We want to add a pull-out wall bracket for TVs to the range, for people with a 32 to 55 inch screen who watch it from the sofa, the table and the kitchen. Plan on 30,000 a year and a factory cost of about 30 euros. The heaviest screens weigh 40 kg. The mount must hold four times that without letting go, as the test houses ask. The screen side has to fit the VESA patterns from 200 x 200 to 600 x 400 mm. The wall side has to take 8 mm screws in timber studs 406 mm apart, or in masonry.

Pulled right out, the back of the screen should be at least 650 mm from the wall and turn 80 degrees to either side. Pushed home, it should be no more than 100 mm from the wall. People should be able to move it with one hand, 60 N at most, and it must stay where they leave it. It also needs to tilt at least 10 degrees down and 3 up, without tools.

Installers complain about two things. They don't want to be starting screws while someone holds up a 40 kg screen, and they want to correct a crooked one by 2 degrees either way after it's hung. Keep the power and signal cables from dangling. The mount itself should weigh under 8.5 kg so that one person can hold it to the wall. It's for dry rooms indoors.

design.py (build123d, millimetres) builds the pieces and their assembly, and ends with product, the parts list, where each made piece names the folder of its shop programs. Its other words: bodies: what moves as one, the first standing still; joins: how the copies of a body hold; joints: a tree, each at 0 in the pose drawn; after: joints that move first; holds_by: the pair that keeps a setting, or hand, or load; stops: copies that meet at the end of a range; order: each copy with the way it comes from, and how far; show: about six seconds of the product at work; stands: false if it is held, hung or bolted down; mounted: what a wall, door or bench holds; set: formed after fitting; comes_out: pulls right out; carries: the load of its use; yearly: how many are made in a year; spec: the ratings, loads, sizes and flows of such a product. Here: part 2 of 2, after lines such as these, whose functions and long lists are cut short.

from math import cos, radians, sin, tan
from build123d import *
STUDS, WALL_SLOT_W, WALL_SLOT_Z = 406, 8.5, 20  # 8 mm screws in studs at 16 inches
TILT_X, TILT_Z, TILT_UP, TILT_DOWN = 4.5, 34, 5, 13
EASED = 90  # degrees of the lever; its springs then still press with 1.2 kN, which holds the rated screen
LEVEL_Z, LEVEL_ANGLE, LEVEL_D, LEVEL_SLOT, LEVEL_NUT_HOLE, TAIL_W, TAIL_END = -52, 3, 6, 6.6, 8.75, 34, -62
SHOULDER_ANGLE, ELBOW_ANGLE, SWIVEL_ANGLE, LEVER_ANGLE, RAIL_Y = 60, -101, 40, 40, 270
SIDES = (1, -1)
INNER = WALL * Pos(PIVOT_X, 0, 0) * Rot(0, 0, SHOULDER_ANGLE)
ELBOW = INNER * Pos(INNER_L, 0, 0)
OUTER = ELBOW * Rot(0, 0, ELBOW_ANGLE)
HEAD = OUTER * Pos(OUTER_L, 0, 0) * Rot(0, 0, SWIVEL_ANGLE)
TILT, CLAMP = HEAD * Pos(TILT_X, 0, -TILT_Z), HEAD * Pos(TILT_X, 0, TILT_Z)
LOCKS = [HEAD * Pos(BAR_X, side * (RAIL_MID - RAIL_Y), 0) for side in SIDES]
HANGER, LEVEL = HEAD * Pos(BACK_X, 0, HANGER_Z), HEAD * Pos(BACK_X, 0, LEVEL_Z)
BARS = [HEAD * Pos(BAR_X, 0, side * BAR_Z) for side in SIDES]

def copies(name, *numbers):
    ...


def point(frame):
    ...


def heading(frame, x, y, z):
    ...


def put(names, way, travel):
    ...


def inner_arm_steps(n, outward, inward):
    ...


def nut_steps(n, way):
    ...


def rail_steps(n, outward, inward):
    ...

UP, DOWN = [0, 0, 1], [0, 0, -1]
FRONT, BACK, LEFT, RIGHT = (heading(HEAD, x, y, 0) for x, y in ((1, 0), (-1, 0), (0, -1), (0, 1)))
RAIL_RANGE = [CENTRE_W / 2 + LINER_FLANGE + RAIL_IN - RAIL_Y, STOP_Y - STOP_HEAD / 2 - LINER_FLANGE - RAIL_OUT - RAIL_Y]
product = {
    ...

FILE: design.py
    "bodies": {
        "wall plate": ["Spine-1"],
        # Each inner arm has its own wall bolt, and only the elbow pin makes them move as one
        "inner arms": [*(f"{name}-{n}" for name in ("Inner arm", "Wall sleeve", "Elbow sleeve", "Long cable cover") for n in (1, 2)),
                       *copies("Pivot bush", 1, 2, 3, 4), "Elbow pin-1", "Elbow spring-1", "Elbow screw-1"],
        "outer arm": ["Outer arm-1", "Middle sleeve-1", "Head sleeve-1", "Short cable cover-1", *copies("Elbow bush", 1, 2), *copies("Pivot bush", 5, 6)],
        "yoke": ["Yoke-1", "Swivel pin-1", *copies("Pivot spring", 5, 6), "Pivot nut-3", "Spacer-1", "Clamp bolt-1", "Clamp washer-1",
                 *(f"{name}-{n}" for name in ("Tilt screw", "Tilt nut", "Friction washer", "Disc spring") for n in (1, 2))],
        "lever": ["Lever-1"],
        "bracket": ["Tilt bracket-1"],
        "frame": ["Back plate-1", "Centre plate-1", "Hanger stud-1", "Level nut-1", "Level washer-1", *copies("Crossbar", 1, 2),
                  *(f"{name}-{n}" for name in ("Bar screw", "Rivet nut", "End plug", "Stop screw") for n in range(1, 5))],
        "level screw": ["Level screw-1"],
        **{f"rail {n}": [f"TV rail-{n}", f"Safety tab-{n}", *copies("Liner", *range(4 * n - 3, 4 * n + 1))] for n in (1, 2)},
        **{f"safety screw {n}": [f"Safety screw-{n}"] for n in (1, 2)},
    },

    "joins": [
        # MIG fillet welds; the beads are not drawn
        *([f"{piece}-{n}", "Spine-1", "weld"] for piece in ("Lug", "Wall rail") for n in (1, 2)),
        *([f"{sleeve}-{n}", f"Inner arm-{n}", "weld"] for sleeve in ("Wall sleeve", "Elbow sleeve") for n in (1, 2)),
        *([sleeve, "Outer arm-1", "weld"] for sleeve in ("Middle sleeve-1", "Head sleeve-1")),
        *([piece, "Back plate-1", "weld"] for piece in ("Hanger stud-1", "Centre plate-1")),
        *([f"Safety tab-{n}", f"TV rail-{n}", "weld"] for n in (1, 2)),
        # Each bush is also shut in by its flange
        *([f"Pivot bush-{n}", sleeve, "press"] for n, sleeve in enumerate(copies("Wall sleeve", 1, 1, 2, 2) + copies("Head sleeve", 1, 1), 1)),
        *([bush, "Middle sleeve-1", "press"] for bush in copies("Elbow bush", 1, 2)),
        ["Elbow pin-1", "Elbow sleeve-1", "press"], ["Level nut-1", "Back plate-1", "press"],
        *([f"Rivet nut-{n}", bar, "crimp"] for n, bar in enumerate(copies("Crossbar", 1, 1, 2, 2), 1)),
        # Barbs on sprung walls and arms
        *([f"Liner-{n + 1}", f"TV rail-{n // 4 + 1}", "snap"] for n in range(8)),
        *([f"Wall cover-{n}", f"Wall rail-{n}", "snap"] for n in (1, 2)),
        *([f"Long cable cover-{n}", f"Inner arm-{n}", "snap"] for n in (1, 2)),
        ["Short cable cover-1", "Outer arm-1", "snap"],
    ],
    "joints": [
        {"name": "shoulder", "type": "hinge", "on": "wall plate", "moves": "inner arms", "at": point(INNER), "axis": UP, "range": [-151, 31],
         "after": {"elbow": -ELBOW_ANGLE}, "holds_by": ["Pivot bush-2", "Lug-1"]},
        {"name": "elbow", "type": "hinge", "on": "inner arms", "moves": "outer arm", "at": point(ELBOW), "axis": UP, "range": [-76.5, 142],
         "after": {"shoulder": 29, "swivel": 49}, "holds_by": ["Elbow bush-2", "Elbow sleeve-2"]},
        {"name": "swivel", "type": "hinge", "on": "outer arm", "moves": "yoke", "at": point(HEAD), "axis": UP, "range": [-130, 50],
         "after": {"elbow": -ELBOW_ANGLE}, "holds_by": ["Pivot bush-5", "Yoke-1"]},
        {"name": "clamp", "type": "screw", "on": "yoke", "moves": "lever", "at": point(CLAMP), "axis": LEFT, "pitch": 1, "range": [0, 13 * 360],
         "comes_out": True, "holds_by": ["Disc spring-2", "Lever-1"]},
        {"name": "tilt", "type": "hinge", "on": "yoke", "moves": "bracket", "at": point(TILT), "axis": RIGHT, "range": [-TILT_UP, TILT_DOWN],
         "after": {"clamp": EASED}, "holds_by": ["Friction washer-1", "Tilt bracket-1"]},
        # With the level screw eased the frame rolls on its stud; with the screw out it lifts off, screen and all
        {"name": "level", "type": "hinge", "on": "bracket", "moves": "frame", "at": point(HANGER), "axis": FRONT, "range": [-LEVEL_ANGLE, LEVEL_ANGLE],
         "after": {"level lock": 180}, "holds_by": ["Level washer-1", "Tilt bracket-1"]},
        {"name": "level lock", "type": "screw", "on": "frame", "moves": "level screw", "at": point(LEVEL), "axis": BACK, "pitch": 1,
         "range": [0, 13 * 360], "comes_out": True},
        # Each safety screw pinches the upper bar against the two liners that rest on it; the lower bar stays free in its windows
        *({"name": f"lock {n}", "type": "screw", "on": f"rail {n}", "moves": f"safety screw {n}", "at": point(place), "axis": DOWN, "pitch": 0.7,
           "range": [0, 14 * 360], "comes_out": True} for n, place in enumerate(LOCKS, 1)),
        *({"name": f"width {n}", "type": "slide", "on": "frame", "moves": f"rail {n}", "at": point(BARS[0]), "axis": way, "range": RAIL_RANGE,
           "after": {f"lock {n}": 360}, "holds_by": [f"Safety screw-{n}", "Crossbar-1"]} for n, way in ((1, LEFT), (2, RIGHT))),
    ],
    "stops": [
        *({"joint": "tilt", "at": end, "between": ["Tilt bracket-1", "Clamp bolt-1"]} for end in (-TILT_UP, TILT_DOWN)),
        *({"joint": "level", "at": side * LEVEL_ANGLE, "between": ["Level screw-1", "Tilt bracket-1"]} for side in SIDES),
        *({"joint": f"width {n}", "at": RAIL_RANGE[0], "between": [f"Liner-{4 * n - 1}", "Centre plate-1"]} for n in (1, 2)),
        *({"joint": f"width {n}", "at": RAIL_RANGE[1], "between": [f"Liner-{liner}", f"Stop screw-{screw}"]} for n, liner, screw in ((1, 1, 1), (2, 6, 3))),
    ],
    "order": [
        # Each weldment is coated before anything else goes on it
        {"put": ["Spine-1"]}, put("Lug-1", UP, 80), put("Lug-2", DOWN, 80), put("Wall rail-1", UP, 20), put("Wall rail-2", DOWN, 20),
        inner_arm_steps(1, UP, DOWN), inner_arm_steps(2, DOWN, UP),
        {"group": "outer arm", "steps": [
            {"put": ["Outer arm-1"]}, put("Middle sleeve-1", heading(OUTER, -1, 0, 0), 20), put("Head sleeve-1", heading(OUTER, 1, 0, 0), 20),
            put(["Elbow bush-1", "Pivot bush-5"], UP, 25), put(["Elbow bush-2", "Pivot bush-6"], DOWN, 25)]},
        # The arms are stacked on the greased elbow pin, and go on the wall plate as one
        {"group": "arms", "steps": [
            {"put": ["@inner arm 1"]}, put("Elbow pin-1", UP, 195), put("@outer arm", DOWN, 140), put("@inner arm 2", DOWN, 60),
            put("Elbow spring-1", DOWN, 10), put("Elbow screw-1", DOWN, 25)]},
        put("@arms", heading(INNER, 1, 0, 0), 80),
        put("Pivot bolt-1", UP, 115), *nut_steps(1, DOWN), put("Pivot bolt-2", DOWN, 115), *nut_steps(2, UP),
        put("Yoke-1", FRONT, 40), put("Swivel pin-1", UP, 85), *nut_steps(3, DOWN),
        # A spanner holds each tilt nut behind its ear, from below, while the screw is driven
        put("Tilt bracket-1", FRONT, 60), put(copies("Tilt nut", 1, 2), DOWN, 20), put("Tilt screw-1", LEFT, 20), put("Tilt screw-2", RIGHT, 20),
        put(["Spacer-1", *copies("Friction washer", 1, 2)], UP, 40),
        put("Clamp bolt-1", RIGHT, 70), put("Clamp washer-1", LEFT, 20), put("Disc spring-1", LEFT, 20), put("Disc spring-2", LEFT, 20),
        put("Lever-1", LEFT, 20),
        {"group": "upper bar", "steps": [{"put": ["Crossbar-1"]}, put(copies("Rivet nut", 1, 2), UP, 15)]},
        {"group": "lower bar", "steps": [{"put": ["Crossbar-2"]}, put(copies("Rivet nut", 3, 4), DOWN, 15)]},
        rail_steps(1, LEFT, RIGHT), rail_steps(2, RIGHT, LEFT),
        # Where the bars cover a screen's holes, the rails are screwed to it first and the bars pushed through rails and centre box
        {"group": "frame", "steps": [
            {"put": ["Back plate-1"]}, put("Hanger stud-1", BACK, 10), put("Level nut-1", FRONT, 10), put("Centre plate-1", FRONT, 25),
            put("@upper bar", LEFT, 400), put(copies("Bar screw", 1, 2), UP, 20),
            put("@lower bar", LEFT, 400), put(copies("Bar screw", 3, 4), DOWN, 20),
            put("@rail 1", LEFT, 100), put("@rail 2", RIGHT, 100), put(copies("End plug", 1, 2), LEFT, 10), put(copies("End plug", 3, 4), RIGHT, 10),
            put(copies("Stop screw", 1, 2, 3, 4), BACK, 12), put(copies("Safety screw", 1, 2), DOWN, 15)]},
        # The frame, with the screen on it, is hooked on and then locked
        {"put": ["@frame"], "path": [[0, 0, 24], heading(HEAD, 40, 0, 0)]},
        put("Level washer-1", BACK, 10), put("Level screw-1", BACK, 20),
        put("Long cable cover-1", UP, 45), put(["Long cable cover-2", "Short cable cover-1"], DOWN, 45),
        put(copies("Wall cover", 1, 2), [1, 0, 0], 50),
    ],
    "show": [
        {"move": {"shoulder": -SHOULDER_ANGLE, "elbow": -ELBOW_ANGLE, "swivel": -SWIVEL_ANGLE}, "seconds": 1.5},
        {"move": {"clamp": EASED}, "seconds": 0.5},
        {"move": {"tilt": TILT_DOWN}, "seconds": 0.7},
        {"move": {"tilt": 0}, "seconds": 0.7},
        {"move": {"clamp": 0}, "seconds": 0.5},
        {"move": {"shoulder": 89 - SHOULDER_ANGLE, "elbow": -177 - ELBOW_ANGLE, "swivel": 88 - SWIVEL_ANGLE}, "seconds": 1.8},
        {"move": {"shoulder": 0, "elbow": 0, "swivel": 0}, "seconds": 1},
    ],
    "stands": False,
    "mounted": copies("Wall rail", 1, 2),  # by four 8 mm screws and washers of the installer's kit
    "carries": [{"on": copies("TV rail", 1, 2), "newtons": 400}],  # the screen's weight acts some 40 in front of the rails
    "spec": {"grams": 7400, "mates": [["Wall rail-1", f"holes {STUDS}"]]},
}
